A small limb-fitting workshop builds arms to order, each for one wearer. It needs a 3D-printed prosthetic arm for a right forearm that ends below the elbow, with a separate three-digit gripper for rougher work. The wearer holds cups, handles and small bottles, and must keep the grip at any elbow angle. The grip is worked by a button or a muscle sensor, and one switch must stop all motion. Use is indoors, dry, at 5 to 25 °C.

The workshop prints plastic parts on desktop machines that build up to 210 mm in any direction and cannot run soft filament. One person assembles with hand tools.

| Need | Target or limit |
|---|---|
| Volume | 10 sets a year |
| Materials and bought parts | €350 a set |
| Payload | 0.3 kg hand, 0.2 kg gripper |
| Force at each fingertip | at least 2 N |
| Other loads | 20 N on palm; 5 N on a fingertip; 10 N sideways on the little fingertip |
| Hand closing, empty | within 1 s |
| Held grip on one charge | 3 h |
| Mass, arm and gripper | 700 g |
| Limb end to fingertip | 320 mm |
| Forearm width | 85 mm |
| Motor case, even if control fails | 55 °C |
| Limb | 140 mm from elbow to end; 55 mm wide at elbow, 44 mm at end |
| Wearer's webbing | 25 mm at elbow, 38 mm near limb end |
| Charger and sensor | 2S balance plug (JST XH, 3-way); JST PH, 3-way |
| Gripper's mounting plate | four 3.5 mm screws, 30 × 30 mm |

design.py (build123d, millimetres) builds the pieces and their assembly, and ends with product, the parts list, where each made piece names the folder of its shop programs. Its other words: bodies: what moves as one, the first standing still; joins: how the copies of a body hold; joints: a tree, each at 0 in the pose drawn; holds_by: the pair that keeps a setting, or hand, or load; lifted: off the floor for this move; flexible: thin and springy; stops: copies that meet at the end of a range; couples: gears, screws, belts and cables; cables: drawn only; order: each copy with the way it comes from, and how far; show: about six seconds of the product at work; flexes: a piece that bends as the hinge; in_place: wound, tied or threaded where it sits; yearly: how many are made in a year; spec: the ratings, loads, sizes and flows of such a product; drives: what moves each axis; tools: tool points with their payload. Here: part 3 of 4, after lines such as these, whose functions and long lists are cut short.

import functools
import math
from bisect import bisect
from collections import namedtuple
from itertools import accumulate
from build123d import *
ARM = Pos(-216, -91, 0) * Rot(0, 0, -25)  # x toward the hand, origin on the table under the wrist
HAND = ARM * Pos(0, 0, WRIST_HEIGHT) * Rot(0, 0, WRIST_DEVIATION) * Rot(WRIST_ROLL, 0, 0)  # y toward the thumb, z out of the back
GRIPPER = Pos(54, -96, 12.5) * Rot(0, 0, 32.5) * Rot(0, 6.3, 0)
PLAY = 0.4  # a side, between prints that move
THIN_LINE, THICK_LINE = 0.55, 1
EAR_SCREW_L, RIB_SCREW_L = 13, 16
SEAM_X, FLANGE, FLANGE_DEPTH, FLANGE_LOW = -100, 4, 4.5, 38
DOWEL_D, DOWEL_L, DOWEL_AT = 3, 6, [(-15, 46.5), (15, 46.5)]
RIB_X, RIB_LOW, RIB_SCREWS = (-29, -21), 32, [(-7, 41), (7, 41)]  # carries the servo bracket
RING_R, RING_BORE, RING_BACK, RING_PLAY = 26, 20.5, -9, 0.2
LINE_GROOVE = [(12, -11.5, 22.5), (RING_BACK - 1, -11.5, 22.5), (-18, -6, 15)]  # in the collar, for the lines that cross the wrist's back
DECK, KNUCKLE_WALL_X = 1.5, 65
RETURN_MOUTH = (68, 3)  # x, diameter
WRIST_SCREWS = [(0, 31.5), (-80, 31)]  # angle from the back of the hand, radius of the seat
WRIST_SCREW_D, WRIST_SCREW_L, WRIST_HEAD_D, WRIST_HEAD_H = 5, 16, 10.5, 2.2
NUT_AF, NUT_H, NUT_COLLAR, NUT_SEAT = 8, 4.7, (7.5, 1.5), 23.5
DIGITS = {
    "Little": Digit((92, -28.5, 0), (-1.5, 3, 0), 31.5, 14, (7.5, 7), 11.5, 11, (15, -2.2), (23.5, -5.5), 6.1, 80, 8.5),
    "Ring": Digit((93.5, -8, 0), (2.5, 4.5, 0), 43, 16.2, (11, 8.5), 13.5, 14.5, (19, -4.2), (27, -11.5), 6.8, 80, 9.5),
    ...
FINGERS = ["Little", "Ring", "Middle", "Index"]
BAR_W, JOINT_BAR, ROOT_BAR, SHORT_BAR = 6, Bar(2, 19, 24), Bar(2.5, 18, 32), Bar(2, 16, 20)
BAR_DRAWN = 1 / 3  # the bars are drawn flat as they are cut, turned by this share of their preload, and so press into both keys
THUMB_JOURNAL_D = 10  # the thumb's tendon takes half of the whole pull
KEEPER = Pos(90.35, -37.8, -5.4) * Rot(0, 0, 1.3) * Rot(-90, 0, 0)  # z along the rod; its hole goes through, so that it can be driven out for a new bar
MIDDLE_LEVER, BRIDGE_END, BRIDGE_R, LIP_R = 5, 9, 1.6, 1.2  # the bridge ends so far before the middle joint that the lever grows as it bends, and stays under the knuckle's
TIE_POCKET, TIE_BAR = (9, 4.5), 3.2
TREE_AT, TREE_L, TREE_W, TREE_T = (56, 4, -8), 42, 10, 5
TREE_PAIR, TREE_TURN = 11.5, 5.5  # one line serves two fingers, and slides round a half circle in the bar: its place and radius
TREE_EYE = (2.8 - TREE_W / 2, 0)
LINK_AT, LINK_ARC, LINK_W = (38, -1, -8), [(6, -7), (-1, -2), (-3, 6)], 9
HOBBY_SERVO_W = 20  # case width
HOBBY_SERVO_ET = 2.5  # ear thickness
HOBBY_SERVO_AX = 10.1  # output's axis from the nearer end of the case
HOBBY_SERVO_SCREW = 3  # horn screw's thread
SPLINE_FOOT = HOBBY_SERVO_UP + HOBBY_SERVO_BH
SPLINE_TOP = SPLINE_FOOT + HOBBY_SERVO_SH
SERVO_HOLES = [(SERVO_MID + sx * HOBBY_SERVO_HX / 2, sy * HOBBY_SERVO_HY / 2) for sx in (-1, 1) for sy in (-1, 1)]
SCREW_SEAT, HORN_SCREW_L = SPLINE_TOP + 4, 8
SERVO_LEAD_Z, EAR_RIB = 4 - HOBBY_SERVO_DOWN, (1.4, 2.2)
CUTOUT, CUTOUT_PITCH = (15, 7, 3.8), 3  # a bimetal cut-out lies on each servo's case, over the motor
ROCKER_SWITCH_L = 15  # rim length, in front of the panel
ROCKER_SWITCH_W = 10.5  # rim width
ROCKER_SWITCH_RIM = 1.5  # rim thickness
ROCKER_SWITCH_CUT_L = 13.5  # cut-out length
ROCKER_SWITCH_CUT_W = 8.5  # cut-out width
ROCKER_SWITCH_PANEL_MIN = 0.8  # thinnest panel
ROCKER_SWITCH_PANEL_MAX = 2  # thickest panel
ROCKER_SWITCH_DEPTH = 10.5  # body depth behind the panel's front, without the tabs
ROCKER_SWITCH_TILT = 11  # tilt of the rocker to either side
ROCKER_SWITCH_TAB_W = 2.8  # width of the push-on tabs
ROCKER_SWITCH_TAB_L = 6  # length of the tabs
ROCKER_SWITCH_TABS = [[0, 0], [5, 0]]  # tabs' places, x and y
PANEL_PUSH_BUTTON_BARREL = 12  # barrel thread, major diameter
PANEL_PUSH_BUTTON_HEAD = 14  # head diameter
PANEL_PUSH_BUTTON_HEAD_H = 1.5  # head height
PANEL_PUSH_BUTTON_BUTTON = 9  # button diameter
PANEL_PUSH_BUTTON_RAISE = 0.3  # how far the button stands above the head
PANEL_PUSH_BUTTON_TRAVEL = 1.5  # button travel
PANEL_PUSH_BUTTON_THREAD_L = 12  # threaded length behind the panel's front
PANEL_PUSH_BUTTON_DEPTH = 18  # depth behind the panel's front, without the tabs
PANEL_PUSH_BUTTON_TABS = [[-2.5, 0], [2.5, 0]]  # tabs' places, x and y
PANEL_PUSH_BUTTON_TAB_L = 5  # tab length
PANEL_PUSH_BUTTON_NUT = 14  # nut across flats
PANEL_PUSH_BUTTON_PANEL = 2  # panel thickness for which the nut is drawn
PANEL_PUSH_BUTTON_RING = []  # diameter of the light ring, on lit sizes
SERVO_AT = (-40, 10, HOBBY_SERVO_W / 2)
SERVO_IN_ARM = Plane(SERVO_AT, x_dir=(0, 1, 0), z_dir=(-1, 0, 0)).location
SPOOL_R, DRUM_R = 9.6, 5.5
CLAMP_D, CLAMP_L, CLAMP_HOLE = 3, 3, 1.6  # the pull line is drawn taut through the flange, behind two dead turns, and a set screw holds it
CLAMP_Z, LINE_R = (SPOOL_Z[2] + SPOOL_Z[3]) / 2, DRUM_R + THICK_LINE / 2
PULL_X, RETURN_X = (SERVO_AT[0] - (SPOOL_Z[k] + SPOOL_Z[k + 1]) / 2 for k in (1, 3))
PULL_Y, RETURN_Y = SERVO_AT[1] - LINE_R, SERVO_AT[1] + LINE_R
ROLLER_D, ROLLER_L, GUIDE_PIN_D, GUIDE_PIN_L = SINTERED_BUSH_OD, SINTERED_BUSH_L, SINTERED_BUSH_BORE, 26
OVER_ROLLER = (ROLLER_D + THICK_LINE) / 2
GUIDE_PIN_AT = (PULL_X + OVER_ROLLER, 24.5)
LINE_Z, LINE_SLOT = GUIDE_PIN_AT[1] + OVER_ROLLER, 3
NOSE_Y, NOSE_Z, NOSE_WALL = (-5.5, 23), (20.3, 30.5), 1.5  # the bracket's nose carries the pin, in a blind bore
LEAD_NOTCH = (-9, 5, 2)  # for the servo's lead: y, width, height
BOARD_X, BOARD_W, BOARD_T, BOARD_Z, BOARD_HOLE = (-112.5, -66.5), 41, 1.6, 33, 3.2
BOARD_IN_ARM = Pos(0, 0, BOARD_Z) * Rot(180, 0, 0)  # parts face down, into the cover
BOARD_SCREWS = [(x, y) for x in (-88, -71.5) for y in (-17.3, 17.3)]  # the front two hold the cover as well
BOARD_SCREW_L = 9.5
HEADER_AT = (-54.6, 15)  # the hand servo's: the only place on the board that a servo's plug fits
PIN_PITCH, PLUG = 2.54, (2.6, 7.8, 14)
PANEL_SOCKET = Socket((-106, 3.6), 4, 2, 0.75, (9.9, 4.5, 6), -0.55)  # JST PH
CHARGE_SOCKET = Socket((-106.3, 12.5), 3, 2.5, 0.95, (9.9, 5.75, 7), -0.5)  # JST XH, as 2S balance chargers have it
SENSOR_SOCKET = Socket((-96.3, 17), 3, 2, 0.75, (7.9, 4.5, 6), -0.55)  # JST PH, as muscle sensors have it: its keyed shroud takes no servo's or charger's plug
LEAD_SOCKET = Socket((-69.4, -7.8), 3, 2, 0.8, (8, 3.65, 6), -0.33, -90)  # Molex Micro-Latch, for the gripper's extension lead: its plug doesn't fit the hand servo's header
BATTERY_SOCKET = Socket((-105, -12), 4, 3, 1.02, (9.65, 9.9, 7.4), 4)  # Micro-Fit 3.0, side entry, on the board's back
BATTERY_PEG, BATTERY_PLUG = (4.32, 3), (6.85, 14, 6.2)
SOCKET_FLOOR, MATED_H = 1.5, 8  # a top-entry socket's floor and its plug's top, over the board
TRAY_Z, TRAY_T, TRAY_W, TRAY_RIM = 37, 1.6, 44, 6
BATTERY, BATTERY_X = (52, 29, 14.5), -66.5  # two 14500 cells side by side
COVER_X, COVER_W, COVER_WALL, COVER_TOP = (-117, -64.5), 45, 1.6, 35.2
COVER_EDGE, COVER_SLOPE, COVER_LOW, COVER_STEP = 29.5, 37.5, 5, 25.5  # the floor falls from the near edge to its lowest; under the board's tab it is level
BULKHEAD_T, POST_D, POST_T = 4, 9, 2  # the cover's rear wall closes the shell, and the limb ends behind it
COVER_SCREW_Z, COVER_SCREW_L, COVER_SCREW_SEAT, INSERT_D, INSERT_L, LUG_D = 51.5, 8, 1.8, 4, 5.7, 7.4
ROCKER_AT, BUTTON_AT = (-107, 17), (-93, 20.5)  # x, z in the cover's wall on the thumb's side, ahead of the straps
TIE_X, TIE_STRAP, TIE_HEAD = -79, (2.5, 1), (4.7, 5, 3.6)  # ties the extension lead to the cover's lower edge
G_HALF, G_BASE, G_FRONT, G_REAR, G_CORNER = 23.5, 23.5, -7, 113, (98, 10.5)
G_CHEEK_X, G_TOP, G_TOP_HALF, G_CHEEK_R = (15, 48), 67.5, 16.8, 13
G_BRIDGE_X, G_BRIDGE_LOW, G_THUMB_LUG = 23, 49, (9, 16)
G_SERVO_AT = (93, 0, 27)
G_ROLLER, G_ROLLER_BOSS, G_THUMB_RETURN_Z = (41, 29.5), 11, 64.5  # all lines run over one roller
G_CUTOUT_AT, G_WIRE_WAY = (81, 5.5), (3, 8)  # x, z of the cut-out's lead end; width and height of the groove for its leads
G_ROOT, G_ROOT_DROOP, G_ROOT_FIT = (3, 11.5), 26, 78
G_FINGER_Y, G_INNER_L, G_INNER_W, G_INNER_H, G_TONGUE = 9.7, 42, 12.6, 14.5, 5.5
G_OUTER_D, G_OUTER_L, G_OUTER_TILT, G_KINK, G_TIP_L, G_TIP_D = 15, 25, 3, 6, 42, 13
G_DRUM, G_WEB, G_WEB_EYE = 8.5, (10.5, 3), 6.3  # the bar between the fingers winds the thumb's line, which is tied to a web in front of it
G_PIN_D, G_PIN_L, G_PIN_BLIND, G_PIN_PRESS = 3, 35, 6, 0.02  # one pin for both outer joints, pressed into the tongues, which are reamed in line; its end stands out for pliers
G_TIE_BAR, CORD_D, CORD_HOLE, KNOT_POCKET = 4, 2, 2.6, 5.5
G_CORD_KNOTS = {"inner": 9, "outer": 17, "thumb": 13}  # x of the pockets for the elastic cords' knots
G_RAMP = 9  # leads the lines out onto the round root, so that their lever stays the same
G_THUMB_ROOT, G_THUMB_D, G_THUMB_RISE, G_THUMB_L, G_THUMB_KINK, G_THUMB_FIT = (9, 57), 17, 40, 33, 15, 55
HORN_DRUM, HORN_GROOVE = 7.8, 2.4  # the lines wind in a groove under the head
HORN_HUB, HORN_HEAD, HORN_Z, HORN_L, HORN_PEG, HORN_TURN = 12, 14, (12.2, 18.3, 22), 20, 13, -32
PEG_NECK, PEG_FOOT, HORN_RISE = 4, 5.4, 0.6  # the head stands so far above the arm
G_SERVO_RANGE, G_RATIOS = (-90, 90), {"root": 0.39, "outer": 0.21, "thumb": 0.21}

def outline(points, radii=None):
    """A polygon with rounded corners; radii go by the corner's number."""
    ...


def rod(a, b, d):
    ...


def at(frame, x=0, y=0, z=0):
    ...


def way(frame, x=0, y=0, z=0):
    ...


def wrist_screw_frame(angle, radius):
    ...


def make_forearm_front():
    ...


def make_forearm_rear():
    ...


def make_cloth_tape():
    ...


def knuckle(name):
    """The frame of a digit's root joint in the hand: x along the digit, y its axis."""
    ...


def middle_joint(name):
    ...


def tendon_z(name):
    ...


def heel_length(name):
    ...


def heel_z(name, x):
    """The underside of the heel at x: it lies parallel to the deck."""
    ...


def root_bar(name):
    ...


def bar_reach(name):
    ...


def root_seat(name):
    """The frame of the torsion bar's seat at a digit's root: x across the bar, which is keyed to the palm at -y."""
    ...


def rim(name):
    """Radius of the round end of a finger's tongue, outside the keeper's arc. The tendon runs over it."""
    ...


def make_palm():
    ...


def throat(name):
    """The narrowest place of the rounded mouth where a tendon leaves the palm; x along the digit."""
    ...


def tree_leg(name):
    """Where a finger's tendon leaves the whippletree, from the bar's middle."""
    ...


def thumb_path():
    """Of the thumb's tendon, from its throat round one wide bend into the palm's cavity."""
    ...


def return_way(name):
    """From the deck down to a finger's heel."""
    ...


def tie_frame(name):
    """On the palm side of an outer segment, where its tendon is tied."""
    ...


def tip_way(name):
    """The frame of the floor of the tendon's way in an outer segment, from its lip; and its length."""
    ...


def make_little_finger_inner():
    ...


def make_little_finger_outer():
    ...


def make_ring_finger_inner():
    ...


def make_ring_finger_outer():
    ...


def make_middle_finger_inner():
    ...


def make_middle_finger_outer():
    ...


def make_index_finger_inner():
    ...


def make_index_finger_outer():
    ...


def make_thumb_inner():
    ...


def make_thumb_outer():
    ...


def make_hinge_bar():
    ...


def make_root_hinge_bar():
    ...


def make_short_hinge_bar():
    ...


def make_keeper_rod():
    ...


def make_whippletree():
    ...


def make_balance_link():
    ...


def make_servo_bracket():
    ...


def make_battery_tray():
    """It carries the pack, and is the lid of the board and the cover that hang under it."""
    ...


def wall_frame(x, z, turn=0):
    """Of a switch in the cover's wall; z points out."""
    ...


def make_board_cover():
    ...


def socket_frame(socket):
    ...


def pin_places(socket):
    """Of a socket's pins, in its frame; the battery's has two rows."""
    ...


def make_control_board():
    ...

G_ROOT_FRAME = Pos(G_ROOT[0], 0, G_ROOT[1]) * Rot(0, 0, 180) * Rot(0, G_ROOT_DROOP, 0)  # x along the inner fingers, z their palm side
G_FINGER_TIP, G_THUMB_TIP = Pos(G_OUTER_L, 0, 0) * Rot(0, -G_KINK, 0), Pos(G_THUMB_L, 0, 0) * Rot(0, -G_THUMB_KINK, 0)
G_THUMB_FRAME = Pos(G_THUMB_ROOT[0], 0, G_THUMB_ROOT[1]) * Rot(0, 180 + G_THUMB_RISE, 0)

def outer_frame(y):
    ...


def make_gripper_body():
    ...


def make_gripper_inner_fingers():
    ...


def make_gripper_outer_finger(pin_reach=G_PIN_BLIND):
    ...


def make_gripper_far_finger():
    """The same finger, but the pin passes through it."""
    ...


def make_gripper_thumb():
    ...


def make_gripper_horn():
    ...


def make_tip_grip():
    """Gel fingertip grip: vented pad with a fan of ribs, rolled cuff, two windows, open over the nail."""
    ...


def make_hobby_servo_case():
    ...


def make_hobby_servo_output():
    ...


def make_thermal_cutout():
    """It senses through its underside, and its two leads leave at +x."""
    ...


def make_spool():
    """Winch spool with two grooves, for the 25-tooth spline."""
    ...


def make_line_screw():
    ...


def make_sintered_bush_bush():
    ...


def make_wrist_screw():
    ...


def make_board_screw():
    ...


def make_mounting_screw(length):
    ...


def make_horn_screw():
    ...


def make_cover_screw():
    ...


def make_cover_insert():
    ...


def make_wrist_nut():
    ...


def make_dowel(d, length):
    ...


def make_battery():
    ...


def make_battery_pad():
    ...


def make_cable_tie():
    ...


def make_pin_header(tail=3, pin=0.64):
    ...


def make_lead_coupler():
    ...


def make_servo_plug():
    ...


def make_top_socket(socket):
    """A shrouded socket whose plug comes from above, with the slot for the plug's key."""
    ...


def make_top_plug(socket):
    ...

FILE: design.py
def make_battery_socket():
    """Its mouth faces +y."""
    width, depth, high = BATTERY_SOCKET.size
    with BuildPart() as socket:
        with Locations((0, BATTERY_SOCKET.offset, 0)):
            Box(width, depth, high, align=(Align.CENTER, Align.CENTER, Align.MIN))
        with Locations((0, BATTERY_SOCKET.offset + 3, high / 2)):
            Box(BATTERY_PLUG[0], depth, BATTERY_PLUG[2], mode=Mode.SUBTRACT)
        with Locations((0, depth - 3, high)):  # nose for the plug's latch
            Box(1.4, 2.5, 1.2, align=(Align.CENTER, Align.CENTER, Align.MIN))
        for x, y in pin_places(BATTERY_SOCKET):
            with BuildSketch(Plane.YZ.offset(x)):
                top = 2.2 - y
                add(outline([(y - 0.32, -3), (y + 0.32, -3), (y + 0.32, top - 0.64), (1, top - 0.64), (1, top), (y - 0.32, top)]))
            extrude(amount=0.32, both=True)
        add(rod((0, BATTERY_PEG[0], 0), (0, BATTERY_PEG[0], -2.5), BATTERY_PEG[1] - 0.1))
    return socket.part


def make_battery_plug():
    (width, length, high), (_, depth, top) = BATTERY_PLUG, BATTERY_SOCKET.size
    start = BATTERY_SOCKET.offset + 3 - depth / 2
    with BuildPart() as plug:
        with Locations((0, start, top / 2)):
            Box(width + 0.04, length, high + 0.04, align=(Align.CENTER, Align.MIN, Align.CENTER))
        with BuildSketch(Plane.YZ):  # latch
            add(outline([(start + 9, top / 2), (start + 11, top / 2), (start + 11, top + 2.4), (depth - 4.2, top + 2.4), (depth - 4.2, top + 1.4), (start + 9, top + 1.4)]))
        extrude(amount=1.7, both=True)
    return plug.part


def make_rocker_switch_housing():
    with BuildPart() as housing:
        with Locations((0, 0, ROCKER_SWITCH_RIM / 2)):
            Box(ROCKER_SWITCH_L, ROCKER_SWITCH_W, ROCKER_SWITCH_RIM)
        fillet(housing.edges().filter_by(Axis.Z), 1)
        chamfer(housing.faces().sort_by(Axis.Z)[-1].edges(), 0.5)
        with Locations((0, 0, -ROCKER_SWITCH_DEPTH / 2)):
            Box(ROCKER_SWITCH_CUT_L - 0.3, ROCKER_SWITCH_CUT_W - 0.3, ROCKER_SWITCH_DEPTH)
        with BuildSketch(Plane.XZ):  # snap wedges at both ends; their slopes take every panel thickness
            end = ROCKER_SWITCH_CUT_L / 2 - 0.2
            Polygon((end, -ROCKER_SWITCH_PANEL_MIN), (end + 0.75, -ROCKER_SWITCH_PANEL_MAX - 0.4), (end, -ROCKER_SWITCH_DEPTH * 0.65), align=None)
            mirror(about=Plane.YZ)
        extrude(amount=ROCKER_SWITCH_CUT_W * 0.22, both=True)
        with Locations((0, 0, -2.5 - ROCKER_SWITCH_L / 10)):  # well for the rocker
            Box(ROCKER_SWITCH_CUT_L - 2.3, ROCKER_SWITCH_CUT_W - 1.7, ROCKER_SWITCH_L, align=(Align.CENTER, Align.CENTER, Align.MIN), mode=Mode.SUBTRACT)
        with Locations(Location((0, 0, ROCKER_SWITCH_RIM / 2), (90, 0, 0))):
            Cylinder(0.65, ROCKER_SWITCH_CUT_W - 0.8, mode=Mode.SUBTRACT)  # the rocker's pivots snap in here
        with Locations(*[(x, y, -ROCKER_SWITCH_DEPTH - ROCKER_SWITCH_TAB_L / 2) for x, y in ROCKER_SWITCH_TABS]):
            Box(0.8, ROCKER_SWITCH_TAB_W, ROCKER_SWITCH_TAB_L)
        with Locations(*[Location((x, y, -ROCKER_SWITCH_DEPTH - ROCKER_SWITCH_TAB_L * 0.6), (0, 90, 0)) for x, y in ROCKER_SWITCH_TABS]):
            Cylinder(ROCKER_SWITCH_TAB_W / 7, 2, mode=Mode.SUBTRACT)
    return housing.part


def make_rocker_switch_rocker():
    r, slope = ROCKER_SWITCH_CUT_L / 2 - 1.3, math.tan(math.radians(ROCKER_SWITCH_TILT))
    top = ROCKER_SWITCH_RIM / 2 + 0.3  # height of the V's bottom above the pivot
    with BuildPart() as level:
        with BuildSketch(Plane.XZ):
            Circle(r)
            Polygon((0, top), (r, top + r * slope), (r, -2), (-r, -2), (-r, top + r * slope), align=None, mode=Mode.INTERSECT)
        extrude(amount=ROCKER_SWITCH_CUT_W / 2 - 1, both=True)
        with Locations(Location((0, 0, 0), (90, 0, 0))):
            Cylinder(0.6, ROCKER_SWITCH_CUT_W - 0.9)
        with BuildSketch(Plane(Location((0.55 * r, 0, top + 0.55 * r * slope), (0, -ROCKER_SWITCH_TILT, 0)))):
            Rectangle(r * 0.4, 0.6)  # I: on
        extrude(amount=-0.2, mode=Mode.SUBTRACT)
        with BuildSketch(Plane(Location((-0.55 * r, 0, top + 0.55 * r * slope), (0, ROCKER_SWITCH_TILT, 0)))):
            Circle(r * 0.2)  # O: off
            Circle(r * 0.2 - 0.5, mode=Mode.SUBTRACT)
        extrude(amount=-0.2, mode=Mode.SUBTRACT)
    with BuildPart() as rocker:
        with Locations(Location((0, 0, ROCKER_SWITCH_RIM / 2), (0, -ROCKER_SWITCH_TILT, 0))):
            add(level.part)
    return rocker.part


def make_panel_push_button_body():
    with BuildPart() as body:
        with Locations((0, 0, PANEL_PUSH_BUTTON_HEAD_H / 2)):
            Cylinder(PANEL_PUSH_BUTTON_HEAD / 2, PANEL_PUSH_BUTTON_HEAD_H)
        chamfer(body.edges().sort_by(Axis.Z)[-1], 0.8)
        with Locations((0, 0, -PANEL_PUSH_BUTTON_THREAD_L / 2)):
            Cylinder(PANEL_PUSH_BUTTON_BARREL / 2, PANEL_PUSH_BUTTON_THREAD_L)
        with Locations((0, 0, -PANEL_PUSH_BUTTON_DEPTH / 2)):
            Cylinder(PANEL_PUSH_BUTTON_BARREL / 2 - 1, PANEL_PUSH_BUTTON_DEPTH)  # plastic switch block
        with Locations(*[(x, y, -PANEL_PUSH_BUTTON_DEPTH - PANEL_PUSH_BUTTON_TAB_L / 2) for x, y in PANEL_PUSH_BUTTON_TABS]):
            Box(0.5, 2.2 if PANEL_PUSH_BUTTON_BARREL < 14 else 2.8, PANEL_PUSH_BUTTON_TAB_L)
        with Locations(*[Location((x, y, -PANEL_PUSH_BUTTON_DEPTH - PANEL_PUSH_BUTTON_TAB_L + 2), (0, 90, 0)) for x, y in PANEL_PUSH_BUTTON_TABS]):
            Cylinder(0.6, 1, mode=Mode.SUBTRACT)
        for ring in PANEL_PUSH_BUTTON_RING:  # light ring round the button
            with Locations((0, 0, PANEL_PUSH_BUTTON_HEAD_H)):
                Cylinder(ring / 2, 0.5, mode=Mode.SUBTRACT)
        with Locations((0, 0, PANEL_PUSH_BUTTON_HEAD_H - 2.6 - PANEL_PUSH_BUTTON_TRAVEL)):
            Cylinder(PANEL_PUSH_BUTTON_BUTTON / 2 + 0.1, 9, align=(Align.CENTER, Align.CENTER, Align.MIN), mode=Mode.SUBTRACT)
    return body.part


def make_panel_push_button_button():
    with BuildPart() as button:
        with Locations((0, 0, PANEL_PUSH_BUTTON_HEAD_H - 2.5)):
            Cylinder(PANEL_PUSH_BUTTON_BUTTON / 2, 2.5 + PANEL_PUSH_BUTTON_RAISE, align=(Align.CENTER, Align.CENTER, Align.MIN))
        fillet(button.edges().sort_by(Axis.Z)[-1], 0.25)
    return button.part


def make_panel_push_button_nut():
    with BuildPart() as nut:
        with BuildSketch(Plane.XY.offset(-PANEL_PUSH_BUTTON_PANEL)):
            RegularPolygon(PANEL_PUSH_BUTTON_NUT / 2, 6, major_radius=False)
            Circle(PANEL_PUSH_BUTTON_BARREL / 2 + 0.04, mode=Mode.SUBTRACT)
        extrude(amount=-3)
    return nut.part


# ---------------------------------------------------------------- places
SERVO, BOARD = ARM * SERVO_IN_ARM, ARM * BOARD_IN_ARM
G_SERVO = GRIPPER * Pos(*G_SERVO_AT)
G_OUTERS = [GRIPPER * outer_frame(y) for y in (G_FINGER_Y, -G_FINGER_Y)]
G_THUMB = GRIPPER * G_THUMB_FRAME
ROCKER, BUTTON = ARM * wall_frame(*ROCKER_AT, -90), ARM * wall_frame(*BUTTON_AT)
PANEL, CHARGE, SENSOR, LEAD = (BOARD * Pos(0, 0, BOARD_T) * socket_frame(socket) for socket in (PANEL_SOCKET, CHARGE_SOCKET, SENSOR_SOCKET, LEAD_SOCKET))
PACK_SOCKET = BOARD * Pos(*BATTERY_SOCKET.at) * Rot(0, 180, 0)
HAND_PLUG = BOARD * Pos(*HEADER_AT, BOARD_T + PIN_PITCH)
ROLLERS = [ARM * Pos(GUIDE_PIN_AT[0], PULL_Y, GUIDE_PIN_AT[1]) * Rot(-90, 0, 0), GRIPPER * Pos(G_ROLLER[0], 0, G_ROLLER[1]) * Rot(-90, 0, 0)]
CLAMP, COVER_LUG = SERVO * Pos(0, SPOOL_R - 0.1, CLAMP_Z) * Rot(-90, 0, 0), ARM * Pos(COVER_X[0] + BULKHEAD_T, 0, COVER_SCREW_Z) * Rot(0, -90, 0)
CUTOUTS = [ARM * Pos(SERVO_AT[0] - SERVO_LEAD_Z, -4.5, HOBBY_SERVO_W) * Rot(0, 0, 90), GRIPPER * Pos(G_CUTOUT_AT[0], HOBBY_SERVO_W / 2, G_CUTOUT_AT[1]) * Rot(-90, 0, 0)]
FREE_PLUGS = [Plane((-41, -41, 13), x_dir=(0.5, -0.6, 0.6), z_dir=(-0.82, -0.48, -0.3)).location,  # end of the extension lead
              Plane((232, -26, PLUG[0] / 2), x_dir=(0, 0, 1), z_dir=(-1, 0, 0)).location]  # end of the gripper's lead


def root_bar_place(name):
    bar = root_bar(name)
    near = DIGITS[name].tongues[0] / 2 + bar_reach(name)
    return HAND * knuckle(name) * Rot(0, BAR_DRAWN * bar.preload, 0) * root_seat(name) * Pos(0, bar.length / 2 - near, 0)


if __name__ == "__main__":
    bar, thick_bar, servo_case, servo_output, plug = make_hinge_bar(), make_root_hinge_bar(), make_hobby_servo_case(), make_hobby_servo_output(), make_servo_plug()
    ear_screw, rib_screw, board_screw, horn_screw, wrist_screw, wrist_nut = make_mounting_screw(EAR_SCREW_L), make_mounting_screw(RIB_SCREW_L), make_board_screw(), make_horn_screw(), make_wrist_screw(), make_wrist_nut()
    dowel, guide_pin, roller, tip_grip = make_dowel(DOWEL_D, DOWEL_L), make_dowel(GUIDE_PIN_D, GUIDE_PIN_L), make_sintered_bush_bush(), make_tip_grip()
    assembly = Compound(children=[
        ARM * make_forearm_front(),  # Forearm front-1
        ARM * make_forearm_rear(),  # Forearm rear-1
        *[ARM * Pos(SEAM_X - DOWEL_L / 2, y, z) * Rot(0, 90, 0) * dowel for y, z in DOWEL_AT],  # Seam dowel
        ARM * make_cloth_tape(),  # Cloth tape-1
        HAND * make_palm(),  # Palm-1
        *[HAND * wrist_screw_frame(*place) * wrist_screw for place in WRIST_SCREWS],  # Wrist screw
        *[HAND * wrist_screw_frame(angle, NUT_SEAT) * Rot(180, 0, 30) * wrist_nut for angle, _ in WRIST_SCREWS],  # Wrist nut
        HAND * knuckle("Little") * make_little_finger_inner(),  # Little finger inner-1
        HAND * knuckle("Ring") * make_ring_finger_inner(),  # Ring finger inner-1
        HAND * knuckle("Middle") * make_middle_finger_inner(),  # Middle finger inner-1
        HAND * knuckle("Index") * make_index_finger_inner(),  # Index finger inner-1
        HAND * knuckle("Thumb") * make_thumb_inner(),  # Thumb inner-1
        HAND * middle_joint("Little") * make_little_finger_outer(),  # Little finger outer-1
        HAND * middle_joint("Ring") * make_ring_finger_outer(),  # Ring finger outer-1
        HAND * middle_joint("Middle") * make_middle_finger_outer(),  # Middle finger outer-1
        HAND * middle_joint("Index") * make_index_finger_outer(),  # Index finger outer-1
        HAND * middle_joint("Thumb") * make_thumb_outer(),  # Thumb outer-1
        *[HAND * middle_joint(name) * Rot(0, -BAR_DRAWN * JOINT_BAR.preload, 0) * bar for name in DIGITS],  # Hinge bar
        *[root_bar_place(name) * thick_bar for name in DIGITS if name != "Little"],  # Root hinge bar
        root_bar_place("Little") * make_short_hinge_bar(),  # Short hinge bar-1
        HAND * KEEPER * make_keeper_rod(),  # Keeper rod-1
        HAND * Pos(*TREE_AT) * make_whippletree(),  # Whippletree-1
        HAND * Pos(*LINK_AT) * make_balance_link(),  # Balance link-1
        ARM * make_servo_bracket(),  # Servo bracket-1
        ROLLERS[0] * Pos(0, 0, NOSE_Y[0] + NOSE_WALL - PULL_Y) * guide_pin,  # Guide pin-1
        ROLLERS[1] * Pos(0, 0, -GUIDE_PIN_L / 2) * guide_pin,  # Guide pin-2
        *[place * Pos(0, 0, -ROLLER_L / 2) * roller for place in ROLLERS],  # Line roller
        *[ARM * Pos(RIB_X[1], y, z) * Rot(0, 90, 0) * rib_screw for y, z in RIB_SCREWS],  # Bracket screw
        SERVO * servo_case,  # Hand servo case-1
        SERVO * servo_output,  # Hand servo output-1
        *[place * make_thermal_cutout() for place in CUTOUTS],  # Thermal cut-out
        SERVO * make_spool(),  # Spool-1
        CLAMP * make_line_screw(),  # Line screw-1
        SERVO * Pos(0, 0, SCREW_SEAT) * horn_screw,  # Horn screw-1
        *[SERVO * Pos(x, y, HOBBY_SERVO_ET) * ear_screw for x, y in SERVO_HOLES],  # Mounting screw
        ARM * make_battery_tray(),  # Battery tray-1
        ARM * Pos(BATTERY_X, 0, TRAY_Z) * make_battery(),  # Battery-1
        ARM * Pos(BATTERY_X, 0, TRAY_Z + BATTERY[2]) * make_battery_pad(),  # Battery pad-1
        BOARD * make_control_board(),  # Control board-1
        *[BOARD * Pos(x, y, BOARD_T + POST_T * (k > 1)) * board_screw for k, (x, y) in enumerate(BOARD_SCREWS)],  # Board screw
        BOARD * Pos(*HEADER_AT, BOARD_T) * make_pin_header(),  # Pin header-1
        *[place * plug for place in (HAND_PLUG, *FREE_PLUGS)],  # Servo plug
        FREE_PLUGS[1] * Pos(0, 0, -PIN_PITCH) * make_lead_coupler(),  # Lead coupler-1
        ARM * Pos(TIE_X, 0, 0) * make_cable_tie(),  # Cable tie-1
        PACK_SOCKET * make_battery_socket(),  # Battery socket-1
        PACK_SOCKET * make_battery_plug(),  # Battery plug-1
        CHARGE * make_top_socket(CHARGE_SOCKET),  # Charging socket-1
        SENSOR * make_top_socket(SENSOR_SOCKET),  # Sensor socket-1
        PANEL * make_top_socket(PANEL_SOCKET),  # Panel socket-1
        PANEL * make_top_plug(PANEL_SOCKET),  # Panel plug-1
        LEAD * make_top_socket(LEAD_SOCKET),  # Lead socket-1
        LEAD * make_top_plug(LEAD_SOCKET),  # Lead plug-1
        ARM * make_board_cover(),  # Board cover-1
        COVER_LUG * make_cover_insert(),  # Cover insert-1
        COVER_LUG * Pos(0, 0, BULKHEAD_T - COVER_SCREW_SEAT) * make_cover_screw(),  # Cover screw-1
        ROCKER * make_rocker_switch_housing(),  # Main switch housing-1
        ROCKER * make_rocker_switch_rocker(),  # Main switch rocker-1
        BUTTON * make_panel_push_button_body(),  # Grip button body-1
        BUTTON * make_panel_push_button_button(),  # Grip button cap-1
        BUTTON * Pos(0, 0, PANEL_PUSH_BUTTON_PANEL - COVER_WALL) * make_panel_push_button_nut(),  # Grip button nut-1
        GRIPPER * make_gripper_body(),  # Gripper body-1
        G_SERVO * servo_case,  # Gripper servo case-1
        G_SERVO * Rot(0, 0, HORN_TURN) * servo_output,  # Gripper servo output-1
        G_SERVO * Rot(0, 0, HORN_TURN) * make_gripper_horn(),  # Gripper horn-1
        G_SERVO * Pos(0, 0, SCREW_SEAT) * horn_screw,  # Horn screw-2
        *[G_SERVO * Pos(x, y, HOBBY_SERVO_ET) * ear_screw for x, y in SERVO_HOLES],  # Mounting screw
        GRIPPER * G_ROOT_FRAME * make_gripper_inner_fingers(),  # Gripper inner fingers-1
        G_OUTERS[0] * make_gripper_outer_finger(),  # Gripper outer finger-1
        G_OUTERS[1] * make_gripper_far_finger(),  # Gripper far finger-1
        G_OUTERS[0] * Pos(0, G_PIN_BLIND - PLAY, 0) * Rot(90, 0, 0) * make_dowel(G_PIN_D, G_PIN_L),  # Finger pin-1
        G_THUMB * make_gripper_thumb(),  # Gripper thumb-1
        *[place * G_FINGER_TIP * tip_grip for place in G_OUTERS],  # Tip grip
        G_THUMB * G_THUMB_TIP * tip_grip,  # Tip grip
    ])


# ---------------------------------------------------------------- tendons and leads
def cord(d, finish, *legs):
    """A cable through legs of (body, frame, points...); it runs on smoothly from point to point."""
    stops = [(body, Vector(at(frame, *p))) for body, frame, *points in legs for p in points]
    through = []
    for k, (body, p) in enumerate(stops):
        before, after = p - stops[max(k - 1, 0)][1], stops[min(k + 1, len(stops) - 1)][1] - p
        heading = sum((v / v.length ** 2 for v in (before, after) if v.length), Vector())
        through.append([body, list(p), [round(v, 4) for v in heading.normalized()]])
    return {"d": d, "finish": finish, "through": through}


def thread(*legs):
    return cord(THIN_LINE, "#3a4030 plastic", *legs)  # braided line, 445 N, half that at a knot: at stall a finger's has up to 155 N in the hand and 125 in the gripper


def heavy_thread(*legs):
    return cord(THICK_LINE, "#3a4030 plastic", *legs)  # braided line, 1330 N, half that at a knot: the stalled hand servo pulls 535 N, up to 345 of them on the thumb, and the gripper's thumb line has 390 at most


def elastic(*legs):
    return cord(CORD_D, "black rubber", *legs)  # polyurethane cord, 85 Shore A, about 0.55 N for each 1% of stretch; its knots are 5 mm across


def straight(a, b):
    """Points that keep a line straight through a long hole."""
    return [Vector(a) + (Vector(b) - Vector(a)) * k for k in (0, 0.08, 0.92, 1)]


def looped(centre, hole, toward):
    """The end of a line that is tied through a hole of the whippletree or its link and round the rim, up to its knot."""
    run, rim, side_z = Vector(toward).normalized(), LINK_W / 2 + 0.6, TREE_T / 2 + 0.6
    loop = [(rim + 2.5, -0.5), (rim - 0.6, -side_z + 0.3), (2.2, -side_z), (0.6, -1.3), (0.6, 1.3), (2.2, side_z), (rim - 0.6, side_z - 0.3), (rim + 2.5, 0.5)]
    return ("whippletree", HAND * Pos(*centre), *[Vector(hole) + run * along + (0, 0, z) for along, z in loop])


def backward(*legs):
    return [(body, frame, *points[::-1]) for body, frame, *points in legs[::-1]]


def flexor(name):
    """The legs of a digit's tendon, from its throat in the palm to its tie bar."""
    digit, low = DIGITS[name], name.lower()
    over_rim = round_about((0, 0), rim(name) + THIN_LINE / 2, 0, 282) if name in FINGERS else []
    over_hub = [] if name in FINGERS else round_about((digit.length, 0), (THUMB_JOURNAL_D + THICK_LINE) / 2, 0, 270)
    return [("arm", HAND * throat(name), (0, 0, 0)), ("arm", HAND * knuckle(name), *over_rim),
            (f"{low} inner", HAND * knuckle(name), *straight((digit.reach + 1, 0, tendon_z(name) + 0.3), (digit.length - BRIDGE_END - 1, 0, 0.2 - MIDDLE_LEVER)), *over_hub),
            (f"{low} outer", HAND * middle_joint(name), at(tip_way(name)[0], 0, 0, 0.4), at(tie_frame(name), -3, 0, 0.6), at(tie_frame(name), -TIE_BAR / 2 - 0.2, 0, 0))]


def finger_pair(first, second):
    """One line, from fingertip to fingertip through a tunnel of the whippletree."""
    middle = (tree_leg(first) + tree_leg(second)) / 2
    turn = [(TREE_W / 2 - 1 - TREE_TURN * math.sin(math.radians(a)), middle - TREE_TURN * math.cos(math.radians(a)), 0) for a in range(0, 181, 45)]
    return thread(*backward(*flexor(first)), ("whippletree", HAND * Pos(*TREE_AT), *turn), *flexor(second))


def thumb_tendon():
    path = thumb_path()
    return heavy_thread(looped(LINK_AT, LINK_ARC[2], (1, 0.5)), ("arm", HAND, *[path @ (k / 8) for k in range(8, 0, -1)]), *flexor("Thumb"))


def to_spool(x, y, turn_x, radius):
    """The last legs of a line: through the bracket, round a quarter turn and down into its groove."""
    turn = [(turn_x - radius * math.sin(math.radians(a)), y, LINE_Z - radius * (1 - math.cos(math.radians(a)))) for a in (0, 45, 90)]
    return (("arm", ARM, (SERVO_AT[0], y, LINE_Z), *turn), ("spool", ARM, (x, y, SERVO_AT[2])))


OVER_WRIST = [(3, *LINE_GROOVE[0][1:]), (RING_BACK + 1, *LINE_GROOVE[0][1:]), *straight(*LINE_GROOVE[1:]), (-14, 10, 0)]
RETURN_SLACK = {"Little": [(58, -25, 2), (50, -19, 1), (36, -16, 3), (22, -6, 12), (8, 2, 6), (-6, 9, -1)],
                "Ring": [(56, -10, 3), (46, -22, 3), (33, -22, 10), (22, -15.5, 18), (14, -14, 20.3), *OVER_WRIST],
                "Middle": [(60, 6, 3), (49, -2, 4), (33, -3, 17), (21, 0, 25.3), (12, -3, 24.8), *OVER_WRIST],
                "Index": [(62, 37, 5), (50, 36, 6), (33, 31, 6), (21, 16, 6), (8, 8, 5), (-6, 11, -1)]}
SECOND_RETURN = [(63, 33, 1.5), (57, 28.5, 1), (37, 21.5, 3), (19, 13.5, 6), (8, 7, 6), (-6, 10, -1)]  # the index finger's is doubled


def return_line(name, slack):
    heel = heel_length(name)
    return thread((f"{name.lower()} inner", HAND * knuckle(name), (-heel - 0.3, 0, heel_z(name, -heel) + 3.5)),
                  ("arm", HAND, *straight(*return_way(name)[::-1]), (RETURN_MOUTH[0] - 1, DIGITS[name].root[1], DECK + 0.5), *slack),
                  ("arm", ARM, (RIB_X[1] + 2, RETURN_Y, LINE_Z)), *to_spool(RETURN_X, RETURN_Y, RETURN_X + 5, 5))


def round_about(centre, radius, y, *angles):
    """Points of a line that runs round an axis along y."""
    return [(centre[0] + radius * math.cos(math.radians(a)), y, centre[1] + radius * math.sin(math.radians(a))) for a in angles]


def gripper_finger(k):
    """Half of the line that closes both fingers: from a tie bar over the roller and a good turn round the horn's drum to the peg, round which it can slip to even out."""
    y, h, r = (G_FINGER_Y, -G_FINGER_Y)[k], G_INNER_H / 2 - 2.5, G_OUTER_D / 2
    drum, peg, z = (HORN_DRUM + THIN_LINE) / 2, (PEG_NECK + THIN_LINE) / 2, HORN_Z[1] - HORN_GROOVE / 2 + (k - 0.5) * THIN_LINE
    turns = [(drum * math.cos(math.radians(a)), drum * math.sin(math.radians(a)), z + (a + 90) / 400) for a in range(90 - HORN_TURN, -290, -45)]
    return [(f"gripper outer {k + 1}", G_OUTERS[k], *straight(at(G_FINGER_TIP, 7, 0, 3), (1, 0, r - 2.4))),
            ("gripper fingers", GRIPPER * G_ROOT_FRAME, *straight((G_INNER_L - 10, y, h), (G_RAMP, y, h)), (0, y * 0.96, h + 2.9)),
            ("arm", GRIPPER, *round_about(G_ROLLER, OVER_ROLLER, -y * 0.25, 110, 100)),
            ("gripper horn", G_SERVO * Rot(0, 0, HORN_TURN), *turns, (HORN_PEG, (1 - 2 * k) * peg, HORN_Z[1] - 1))]


def finger_cord(k):
    """Straightens an outer joint: tied a little short, it pulls 3 N when the joint is open and 7 when it is shut."""
    y, h, r = (G_FINGER_Y, -G_FINGER_Y)[k], G_INNER_H / 2 - 2.5, G_OUTER_D / 2
    return elastic((f"gripper outer {k + 1}", G_OUTERS[k], *straight((G_CORD_KNOTS["outer"], 0, 3.5 - r), (3, 0, 2.8 - r))), ("gripper fingers", GRIPPER * G_ROOT_FRAME, *straight((G_INNER_L - 2, y, -h), (G_CORD_KNOTS["inner"], y, -h))))

def thumb_lines():
    """The line from the web, under the bar between the fingers and round the roller closes the thumb. The cord opens the thumb, and by that line the knuckle: it pulls 13 to 25 N."""
    lever = G_THUMB_RETURN_Z - G_THUMB_ROOT[1]
    return [heavy_thread(("gripper fingers", GRIPPER * G_ROOT_FRAME, (G_WEB_EYE - 0.6, 0, 0)), ("gripper fingers", GRIPPER, *round_about(G_ROOT, (G_DRUM + THICK_LINE) / 2, 0, 240, 270, 285, 295)),
                         ("arm", GRIPPER, *round_about(G_ROLLER, OVER_ROLLER, 0, -65, -55, -20, 25, 55, 65)), ("gripper thumb", G_THUMB, *straight((-5, 0, G_THUMB_D / 2 - 2.3), at(G_THUMB_TIP, 7, 0, 3)))),
            elastic(("arm", GRIPPER, *straight((G_BRIDGE_X + 1, 0, G_THUMB_RETURN_Z), (G_CHEEK_X[0], 0, G_THUMB_RETURN_Z))),
                    ("gripper thumb", G_THUMB, *straight((1, 0, -lever), (G_CORD_KNOTS["thumb"], 0, 4 - G_THUMB_D / 2))))]


def servo_lead(colours, frame, points, plug, cutout=None):
    """Three wires side by side, from a servo or a plug to a plug. A cut-out is its place, the point at which the red wire is parted, and the ways to it and back."""
    cores = [(colour, [*[("arm", frame, Vector(p) + Vector(across) * k * 1.25) for p, across in points], ("arm", plug, (0, k * 1.8, PLUG[2] + 5), (0, k * PIN_PITCH, PLUG[2]))])
             for k, colour in zip((-1, 0, 1), colours)]
    if cutout:
        (place, parted, there, back), (red, legs) = cutout, cores[1]
        first, second = [("arm", place, (1.5, y, CUTOUT[2] / 2), (0, y, CUTOUT[2] / 2)) for y in (-CUTOUT_PITCH / 2, CUTOUT_PITCH / 2)]
        cores[1:2] = [(red, [*legs[:parted], ("arm", frame, *there), first]), (red, [*backward(second), ("arm", frame, *back), *legs[parted:]])]
    return [cord(1.2, f"{colour} plastic", *legs) for colour, legs in cores]


UP, ALONG, ACROSS = (0, 0, 1), (1, 0, 0), (0, 1, 0)
LEAD_X, LEAD_Y, LEAD_Z = SERVO_AT[0] - SERVO_LEAD_Z, SERVO_AT[1] + HOBBY_SERVO_AX, NOSE_Z[0] + LEAD_NOTCH[2] / 2
J2_X, (J3_X, J3_Y) = HEADER_AT[0], (LEAD_SOCKET.at[0], -LEAD_SOCKET.at[1])
PLUG_END_Z = BOARD_Z - BOARD_T - MATED_H
SWITCH_TABS = [*[(ROCKER, x, ROCKER_SWITCH_DEPTH + ROCKER_SWITCH_TAB_L) for x, _ in ROCKER_SWITCH_TABS], *[(BUTTON, x, PANEL_PUSH_BUTTON_DEPTH + PANEL_PUSH_BUTTON_TAB_L) for x, _ in PANEL_PUSH_BUTTON_TABS]]


def switch_wire(k):
    (frame, x, depth), pin = SWITCH_TABS[k], pin_places(PANEL_SOCKET)[k][0]
    return cord(1, ("red plastic", "black plastic")[k % 2], ("arm", frame, (x, 0, 1 - depth), (x, 0, -1 - depth)), ("arm", PANEL, (pin, 0, MATED_H + 3), (pin, 0, MATED_H)))


def round_servo(z):
    """From the gripper servo's lead along the groove round its corner."""
    x, y = G_SERVO_AT[0] + HOBBY_SERVO_AX + G_WIRE_WAY[0] / 2, (HOBBY_SERVO_W + G_WIRE_WAY[0]) / 2 + 0.3
    return [(x, 1.5, z), (x, y - 3, z), (x - 3, y, z), (G_CUTOUT_AT[0] + 6, y, z)]


def battery_wire(k):
    """Plus, minus, the cells' middle and the thermistor."""
    (row, column), end = divmod(k, 2), BATTERY_SOCKET.offset + 3 - BATTERY_SOCKET.size[1] / 2 + BATTERY_PLUG[1]
    x, z = (column - 0.5) * BATTERY_SOCKET.pitch, BATTERY_SOCKET.size[2] / 2 + (0.5 - row) * BATTERY_SOCKET.pitch
    y, rise, back = -11 + 3 * column, TRAY_Z + 6.5 - 2.5 * row, BATTERY_X - BATTERY[0] / 2
    return cord((1.8, 1.2)[row], ("red", "black", "blue", "yellow")[k] + " plastic", ("arm", PACK_SOCKET, (x, end, z), (x, end + 1.5, z)), ("arm", ARM, (back - 5, y, rise), (back, y, rise)))


# Rails: VBAT 7.4 V (8.4 V full, 10 A) from the pack through J1, the 6.3 A fuse and two transistors that the main switch works; it is the stop, and cuts both servos. Both stalled take 5.8 A.
# HAND 7.4 V 4 A through a transistor, and +6V 3 A from the step-down converter: the controller switches each. +5V 30 mA for the controller and the sensor.
# Hand servo (4 A at stall, potentiometer inside): HAND, pulse and a return through a shunt from J2, by its own lead.
# Each servo's red wire passes through the cut-out on its case, which opens at 50 C whatever the controller does: below the softening of the PLA body and the PETG bracket.
# Main switch and grip button: four wires to J4. A muscle sensor may be plugged into J6, and a 2S balance charger into J5; both are keyed, and reached through the cover.
# The controller reads both shunts, the pack's voltage and its thermistor. Its program is not part of this design: it closes until the servo takes its rated current (1.3 A and 0.7 A),
# and within 2 s backs off to 0.2 A and 0.15 A, at which the friction of gears and lines keeps the grip. That is 1.5 W and 0.9 W, cases 18 and 13 K warm, and over 4 hours from the pack.
# It switches off a servo that doesn't back off, and blinks the light when the pack is low. Without current the gears (about 0.2 N m) still hold the hand shut against its bars (0.1 N m).
# At its rated 1.05 N m the hand servo pulls 168 N behind the roller, 15 to 49 N in each finger's line. The lever at a middle joint grows from 5 mm to 9 as it shuts, and at a knuckle from 9 to 15:
# after friction and the bars that leaves over 3 N at a fingertip, straight or curled. The hinge bars open the hand; the return lines hang slack, and only help a finger that sticks.
CABLES = [
    finger_pair(*FINGERS[:2]), finger_pair(*FINGERS[2:]), thumb_tendon(),
    heavy_thread(looped(TREE_AT, TREE_EYE, (-1, -0.3)), *backward(looped(LINK_AT, LINK_ARC[0], (1, 0.5)))),
    heavy_thread(looped(LINK_AT, LINK_ARC[1], (-1, -0.3)), *to_spool(PULL_X, PULL_Y, GUIDE_PIN_AT[0], OVER_ROLLER)),
    *[return_line(name, RETURN_SLACK[name]) for name in FINGERS], return_line("Index", SECOND_RETURN),
    thread(("arm", ARM, (RIB_X[0] + 0.4, -27, 5), (-26, -26.5, 8), (-21, -25.5, 15), (-10, -26.5, 19.8), (-1, -27.5, 20.5), (1.5, -27.5, 24)), ("arm", HAND, (6, -27.4, 4), (14, -25, -4), (21, -23.6, -6)), ("arm", ARM, (24, -20, 4), (22, -31, 0.3), (17, -39, 0.3), (10, -40, 0.3))),  # a spare end, which carries nothing
    thread(("arm", ARM, (-41, -28, 3), (-41, -33, 0.8), (-42, -37, 0.3), (-58, -32, 0.3), (-66, -18, 0.3), (-52, -22, 0.3))),  # another spare end
    thread(*gripper_finger(0), ("gripper horn", G_SERVO * Rot(0, 0, HORN_TURN), (HORN_PEG + (PEG_NECK + THIN_LINE) / 2, 0, HORN_Z[1] - 1)), *backward(*gripper_finger(1))),
    finger_cord(0), finger_cord(1), *thumb_lines(),
    *servo_lead(("brown", "red", "orange"), ARM, [((LEAD_X, LEAD_Y, 10), UP), ((LEAD_X - 2, LEAD_Y + 4, 14), ALONG), ((LEAD_X - 4, LEAD_Y + 1, LEAD_Z + 0.5), ALONG), ((LEAD_X - 6.5, LEAD_NOTCH[0] + 6, LEAD_Z), ALONG),
                                                  *[((x, LEAD_NOTCH[0], LEAD_Z), ACROSS) for x in (RIB_X[0] + 1, RIB_X[0], J2_X + 3, J2_X + 2)], ((J2_X - 5, LEAD_NOTCH[0], 16), ACROSS), ((J2_X - 5, -13, 8), ACROSS)], HAND_PLUG,
                (CUTOUTS[0], 3, [(LEAD_X, 8, LEAD_Z + 1.5)], [(LEAD_X - 3, -0.5, LEAD_Z + 1.5)])),
    *servo_lead(("black", "red", "white"), ARM, [((J3_X, J3_Y, PLUG_END_Z), (0, -1.6, 0)), ((J3_X, J3_Y, COVER_LOW + 1), (0, -1, 0)), ((J3_X - 6, J3_Y, 2), (0, -1, 0)), ((TIE_X - 8, 12, 2.5), (0.7, -0.7, 0)), ((TIE_X - 8, 18, 3.5), (0.7, 0.7, 0)),
                                                 *[((TIE_X + s, COVER_W / 2 - 2.3, COVER_LOW - 0.65), ACROSS) for s in (-3, 3)], ((-66, 25, 2), (-0.5, 0.85, 0)), ((-47, 43, 0.8), (-0.7, 0.7, 0)), ((-35, 58, 0.8), (-0.85, 0.5, 0)),
                                                 ((-12, 104, 0.7), (-0.85, 0.5, 0)), ((14, 123, 0.7), ACROSS), ((60, 121, 0.7), ACROSS), ((100, 90, 1), ACROSS), ((116, 92, 3), ACROSS)], FREE_PLUGS[0]),
    *servo_lead(("brown", "red", "orange"), GRIPPER, [((G_SERVO_AT[0] + HOBBY_SERVO_AX, 0, 4.5), ACROSS), ((G_REAR, 0, 5), ACROSS), ((138, 0, 12), ACROSS), ((158, -12, 11), ACROSS)], FREE_PLUGS[1],
                (CUTOUTS[1], 1, round_servo(6.5), round_servo(2.5)[::-1])),
    *[battery_wire(k) for k in range(4)], *[switch_wire(k) for k in range(4)],
]


# ---------------------------------------------------------------- the product
def made(name, finish, material="PLA"):
    return {name: {"folder": name.lower().replace(" ", "_"), "material": material, "finish": finish}}


def servo_pieces(name, bought, grams):
    return {f"{name} case": {"bought": bought, "material": "pa6, glass-filled", "finish": "black plastic", "grams": grams},
            f"{name} output": {"bought": bought, "material": "brass", "finish": "brass", "grams": 1.2,
                               "threads": [{"male": False, "d": HOBBY_SERVO_SCREW, "pitch": 0.5, "from": [0, 0, SPLINE_TOP], "to": [0, 0, SPLINE_FOOT - 1]}]}}


def segments(name):
    title = name if name == "Thumb" else f"{name} finger"
    return f"{title} inner", f"{title} outer"


def bars(name):
    """The torsion bars at a digit's root and at its middle joint."""
    k = list(DIGITS).index(name)
    return ("Short hinge bar-1" if name == "Little" else f"Root hinge bar-{k}"), f"Hinge bar-{k + 1}"


def put(copies, frame, direction, travel):
    return {"put": [copies] if isinstance(copies, str) else copies, "from": way(frame, *direction), "travel": travel}


def moves(*steps):
    return [at(Rot(*ARM.orientation), *step) for step in steps]


def numbered(name, *numbers):
    return [f"{name}-{n}" for n in numbers]


def digit_steps(name):
    """A joint lies at its open stop while its bar goes in: the V in the tongue turns the bar's nose. A knuckle bar's near end is turned into its seat from the open deck."""
    (inner, outer), (root, middle), frame = segments(name), bars(name), HAND * knuckle(name)
    steps = [{"put": [f"{inner}-1"]}, put(f"{outer}-1", frame, ALONG, 25), put(middle, frame, (0, -1, 0), 25)]
    if name == "Thumb":
        return [{"group": name, "steps": steps}, put(f"@{name}", frame, ALONG, 40), put(root, frame, ACROSS, 40)]
    return [{"group": name, "steps": [*steps, put(root, frame, (0, -1, 0), 25)]}, put(f"@{name}", frame * root_seat(name), ALONG, 40)]


def swung_in(copy, frame, angle):
    """An axle with flats goes in along its slot, and is turned to its working angle."""
    return {**put(copy, GRIPPER, (-1, 0, 0), 30), "turn": {"at": at(frame), "axis": way(frame, 0, -1, 0), "angle": angle}}


def follows(joint, drive, ratio):
    return {"follows": joint, "drive": drive, "ratio": round(ratio, 4), "cable": True}


def gripper_joint(name, on, moves, frame, kind):
    return {"name": name, "type": "hinge", "on": on, "moves": moves, "at": at(frame), "axis": way(frame, 0, -1, 0), "range": [round(a * G_RATIOS[kind], 2) for a in G_SERVO_RANGE], "lifted": True}


HAND_SERVO, GRIPPER_SERVO = "hobby servo standard 65 g, digital, 270 deg, 3.2 N m", "hobby servo standard 55 g, metal gears, 1 N m"
MAIN_SWITCH, GRIP_BUTTON = "rectangular rocker switch 15 x 10.5, cut-out 13.5 x 8.5, 1-pole, 3 A", "panel push button 12 mm, momentary, flush, 2 A"
HAND_RATED = 1.05
OUTER_FINGERS = ["Gripper outer finger-1", "Gripper far finger-1"]
WHITE, SILVER, RED, BLACK, BLUE = "#f1f1ec plastic", "#a9aaac plastic", "#ec3d18 plastic", "#26272a plastic", "#1673d6 plastic"

product = {
    "name": "3D printed prosthetic arm with its gripper",
    "yearly": 10,
    "pieces": {
        **made("Forearm front", SILVER), **made("Forearm rear", SILVER), **made("Palm", WHITE),
        **{k: v for name in DIGITS for piece in segments(name) for k, v in made(piece, WHITE).items()},
        **made("Hinge bar", BLUE, "TPU"), **made("Root hinge bar", BLUE, "TPU"), **made("Short hinge bar", BLUE, "TPU"), **made("Keeper rod", "stainless steel", "stainless steel 304"),
        **made("Whippletree", WHITE), **made("Balance link", WHITE), **made("Servo bracket", BLACK, "PETG"), **made("Battery tray", BLACK, "PETG"), **made("Board cover", BLACK, "PETG"),
        "Control board": {"folder": "control_board", "material": "FR4", "finish": "black plastic"},
        **made("Gripper body", RED), **made("Gripper inner fingers", "#3a3b3f plastic"), **made("Gripper outer finger", RED), **made("Gripper far finger", RED), **made("Gripper thumb", RED), **made("Gripper horn", "#f6d629 plastic", "resin"),
        **servo_pieces("Hand servo", HAND_SERVO, 63.8), **servo_pieces("Gripper servo", GRIPPER_SERVO, 53.8),
        "Spool": {"bought": "servo winch spool, aluminium, 25-tooth spline, two grooves 11 mm, with line clamp", "material": "aluminium 6061-T6", "finish": "black paint", "grams": 5,
                  "threads": [{"male": False, "d": CLAMP_D, "pitch": 0.5, "from": [0, SPOOL_R, CLAMP_Z], "to": [0, LINE_R, CLAMP_Z]}]},
        "Thermal cut-out": {"bought": "bimetal thermal protector 15 x 7 x 3.8 with two leads, 50 C, opens when hot, self-resetting, 5 A", "material": "pbt", "finish": "black plastic", "grams": 1},
        "Line screw": {"bought": f"ISO4026 M{CLAMP_D}x{CLAMP_L}"},
        "Line roller": {"bought": f"sintered bronze bush {GUIDE_PIN_D} x {ROLLER_D} x {ROLLER_L}, bore E7", "material": "sintered bronze SINT-A50, oil-soaked", "finish": "brass", "grams": 2},
        "Tip grip": {"bought": "gel fingertip grip, ribbed, size 3", "material": "silicone", "finish": "clear", "grams": 2.5},
        "Cloth tape": {"bought": "gaffer tape 24 mm, 0.5 thick", "material": "fabric", "finish": "black fabric", "grams": 0.4},
        "Battery": {"bought": "lithium-ion battery 2S 7.4 V 1 Ah 10 A, two 14500 cells, with protection board, balance tap and 10k thermistor", "material": "lithium-ion", "finish": "dark grey plastic", "grams": 46},
        "Battery socket": {"bought": "Micro-Fit 3.0 socket 2 x 2 way, side entry, 8.5 A", "material": "pa6", "finish": "black plastic", "grams": 0.9},
        "Battery plug": {"bought": "Micro-Fit 3.0 plug 2 x 2 way, 8.5 A", "material": "pa6", "finish": "black plastic", "grams": 0.7},
        "Charging socket": {"bought": "JST XH socket 3 way, top entry, 3 A", "material": "pa6", "finish": "white plastic", "grams": 0.3},
        "Sensor socket": {"bought": "JST PH socket 3 way, top entry, 2 A", "material": "pa6", "finish": "white plastic", "grams": 0.2},
        "Panel socket": {"bought": "JST PH socket 4 way, top entry, 2 A", "material": "pa6", "finish": "white plastic", "grams": 0.2},
        "Panel plug": {"bought": "JST PH plug 4 way, 2 A", "material": "pa6", "finish": "white plastic", "grams": 0.2},
        "Lead socket": {"bought": "Molex Micro-Latch socket 3 way, top entry, 2 A", "material": "pa6", "finish": "white plastic", "grams": 0.2},
        "Lead plug": {"bought": "Molex Micro-Latch plug 3 way, 2 A", "material": "pa6", "finish": "white plastic", "grams": 0.2},
        "Main switch housing": {"bought": MAIN_SWITCH, "material": "pa66", "finish": "black plastic", "grams": 1.4},
        "Main switch rocker": {"bought": MAIN_SWITCH, "material": "pa66", "finish": "black plastic", "grams": 0.5},
        "Grip button body": {"bought": GRIP_BUTTON, "material": "stainless steel 304", "finish": "stainless steel", "grams": 5,
                             "threads": [{"male": True, "d": PANEL_PUSH_BUTTON_BARREL, "pitch": 0.75, "from": [0, 0, 0], "to": [0, 0, -PANEL_PUSH_BUTTON_THREAD_L]}]},
        "Grip button cap": {"bought": GRIP_BUTTON, "material": "stainless steel 304", "finish": "stainless steel", "grams": 0.8},
        "Grip button nut": {"bought": GRIP_BUTTON, "material": "nickel brass", "finish": "nickel", "grams": 1.1,
                            "threads": [{"male": False, "d": PANEL_PUSH_BUTTON_BARREL, "pitch": 0.75, "from": [0, 0, -PANEL_PUSH_BUTTON_PANEL], "to": [0, 0, -PANEL_PUSH_BUTTON_PANEL - 3]}]},
        "Cover screw": {"bought": f"ISO7380 M3x{COVER_SCREW_L}"}, "Cover insert": {"bought": f"INSERT M3x{INSERT_L}"},
        "Pin header": {"bought": "pin header 1x3, 2.54 mm pitch, straight, 3 A", "material": "brass pins in a pbt bar", "finish": "black plastic", "grams": 0.2},
        "Lead coupler": {"bought": "pin header 1x3, 2.54 mm pitch, 6 mm pins on both sides, 3 A", "material": "brass pins in a pbt bar", "finish": "black plastic", "grams": 0.2},
        "Battery pad": {"bought": "self-adhesive foam tape 8 x 3 mm", "material": "foam", "finish": "black rubber", "grams": 0.1},
        "Cable tie": {"bought": "cable tie 2.5 x 100, nylon, 80 N", "material": "pa66", "finish": "black plastic", "grams": 0.3, "flexible": True},
        "Servo plug": {"bought": "servo plug 3 way, 2.54 mm pitch, 3 A", "material": "pa6", "finish": "black plastic", "grams": 0.4},
        "Wrist screw": {"bought": "wafer head screw M5 x 16, cross recess, zinc plated", "material": "steel", "finish": "zinc steel", "grams": 3,
                        "threads": [{"male": True, "d": WRIST_SCREW_D, "pitch": 0.8, "from": [0, 0, 0], "to": [0, 0, -WRIST_SCREW_L]}]},
        "Wrist nut": {"bought": "ISO7040 M5"}, "Mounting screw": {"bought": f"TAPPING 3.5x{EAR_SCREW_L}"}, "Bracket screw": {"bought": f"TAPPING 3.5x{RIB_SCREW_L}"}, "Board screw": {"bought": f"TAPPING 2.9x{BOARD_SCREW_L}"},
        "Horn screw": {"bought": f"ISO7045 M{HOBBY_SERVO_SCREW}x{HORN_SCREW_L}"},
        "Seam dowel": {"bought": f"ISO2338 {DOWEL_D}x{DOWEL_L}"}, "Guide pin": {"bought": f"ISO2338 {GUIDE_PIN_D}x{GUIDE_PIN_L}"}, "Finger pin": {"bought": f"ISO2338 {G_PIN_D}x{G_PIN_L}"},
    },
    "bodies": {
        "arm": ["Forearm front-1"],
        "spool": ["Hand servo output-1", "Spool-1", "Line screw-1", "Horn screw-1"],
        "whippletree": ["Whippletree-1", "Balance link-1"],
        **{f"{name.lower()} inner": [f"{segments(name)[0]}-1"] for name in DIGITS},
        **{f"{name.lower()} outer": [f"{segments(name)[1]}-1", bars(name)[1]] for name in DIGITS},
        "rocker": ["Main switch rocker-1"], "button": ["Grip button cap-1"],
        "gripper horn": ["Gripper servo output-1", "Gripper horn-1", "Horn screw-2"],
        "gripper fingers": ["Gripper inner fingers-1", "Finger pin-1"],
        **{f"gripper outer {k}": [finger, f"Tip grip-{k}"] for k, finger in enumerate(OUTER_FINGERS, 1)},
        "gripper thumb": ["Gripper thumb-1", "Tip grip-3"],
    },
    "joins": [
        ["Forearm front-1", "Forearm rear-1", "glue"], *[[dowel, "Forearm front-1", "glue"] for dowel in numbered("Seam dowel", 1, 2)], ["Cloth tape-1", "Forearm rear-1", "glue"],
        *[[bars(name)[0], "Palm-1", "press"] for name in DIGITS], *[[bars(name)[1], f"{segments(name)[1]}-1", "press"] for name in DIGITS],
        ["Keeper rod-1", "Palm-1", "glue"],  # a drop at each end, so that it ties the two outer prongs together
        ["Thermal cut-out-1", "Hand servo case-1", "glue"], ["Thermal cut-out-2", "Gripper servo case-1", "glue"],  # with heat-conducting epoxy
        ["Guide pin-1", "Servo bracket-1", "glue"], ["Guide pin-2", "Gripper body-1", "glue"], ["Battery pad-1", "Battery-1", "glue"], *[[nut, "Palm-1", "glue"] for nut in numbered("Wrist nut", 1, 2)],
        ["Cable tie-1", "Board cover-1", "tie"],  # through two slots, and drawn tight round the lead and the cover's edge
        ["Cover insert-1", "Forearm rear-1", "press"], ["Main switch housing-1", "Board cover-1", "snap"],
        *[[part, "Control board-1", "solder"] for part in ("Battery socket-1", "Charging socket-1", "Sensor socket-1", "Panel socket-1", "Lead socket-1", "Pin header-1")],
        ["Battery plug-1", "Battery socket-1", "press"], ["Panel plug-1", "Panel socket-1", "press"], ["Lead plug-1", "Lead socket-1", "press"], ["Servo plug-1", "Pin header-1", "press"],  # plugs hold by their contacts, and pull off by hand
        ["Lead coupler-1", "Servo plug-3", "glue"],  # so that the gripper servo's plug can't go onto the hand servo's header
        ["Finger pin-1", "Gripper inner fingers-1", "press"],
        *[[f"Tip grip-{k}", digit, "press"] for k, digit in enumerate([*OUTER_FINGERS, "Gripper thumb-1"], 1)],  # stretched on
    ],
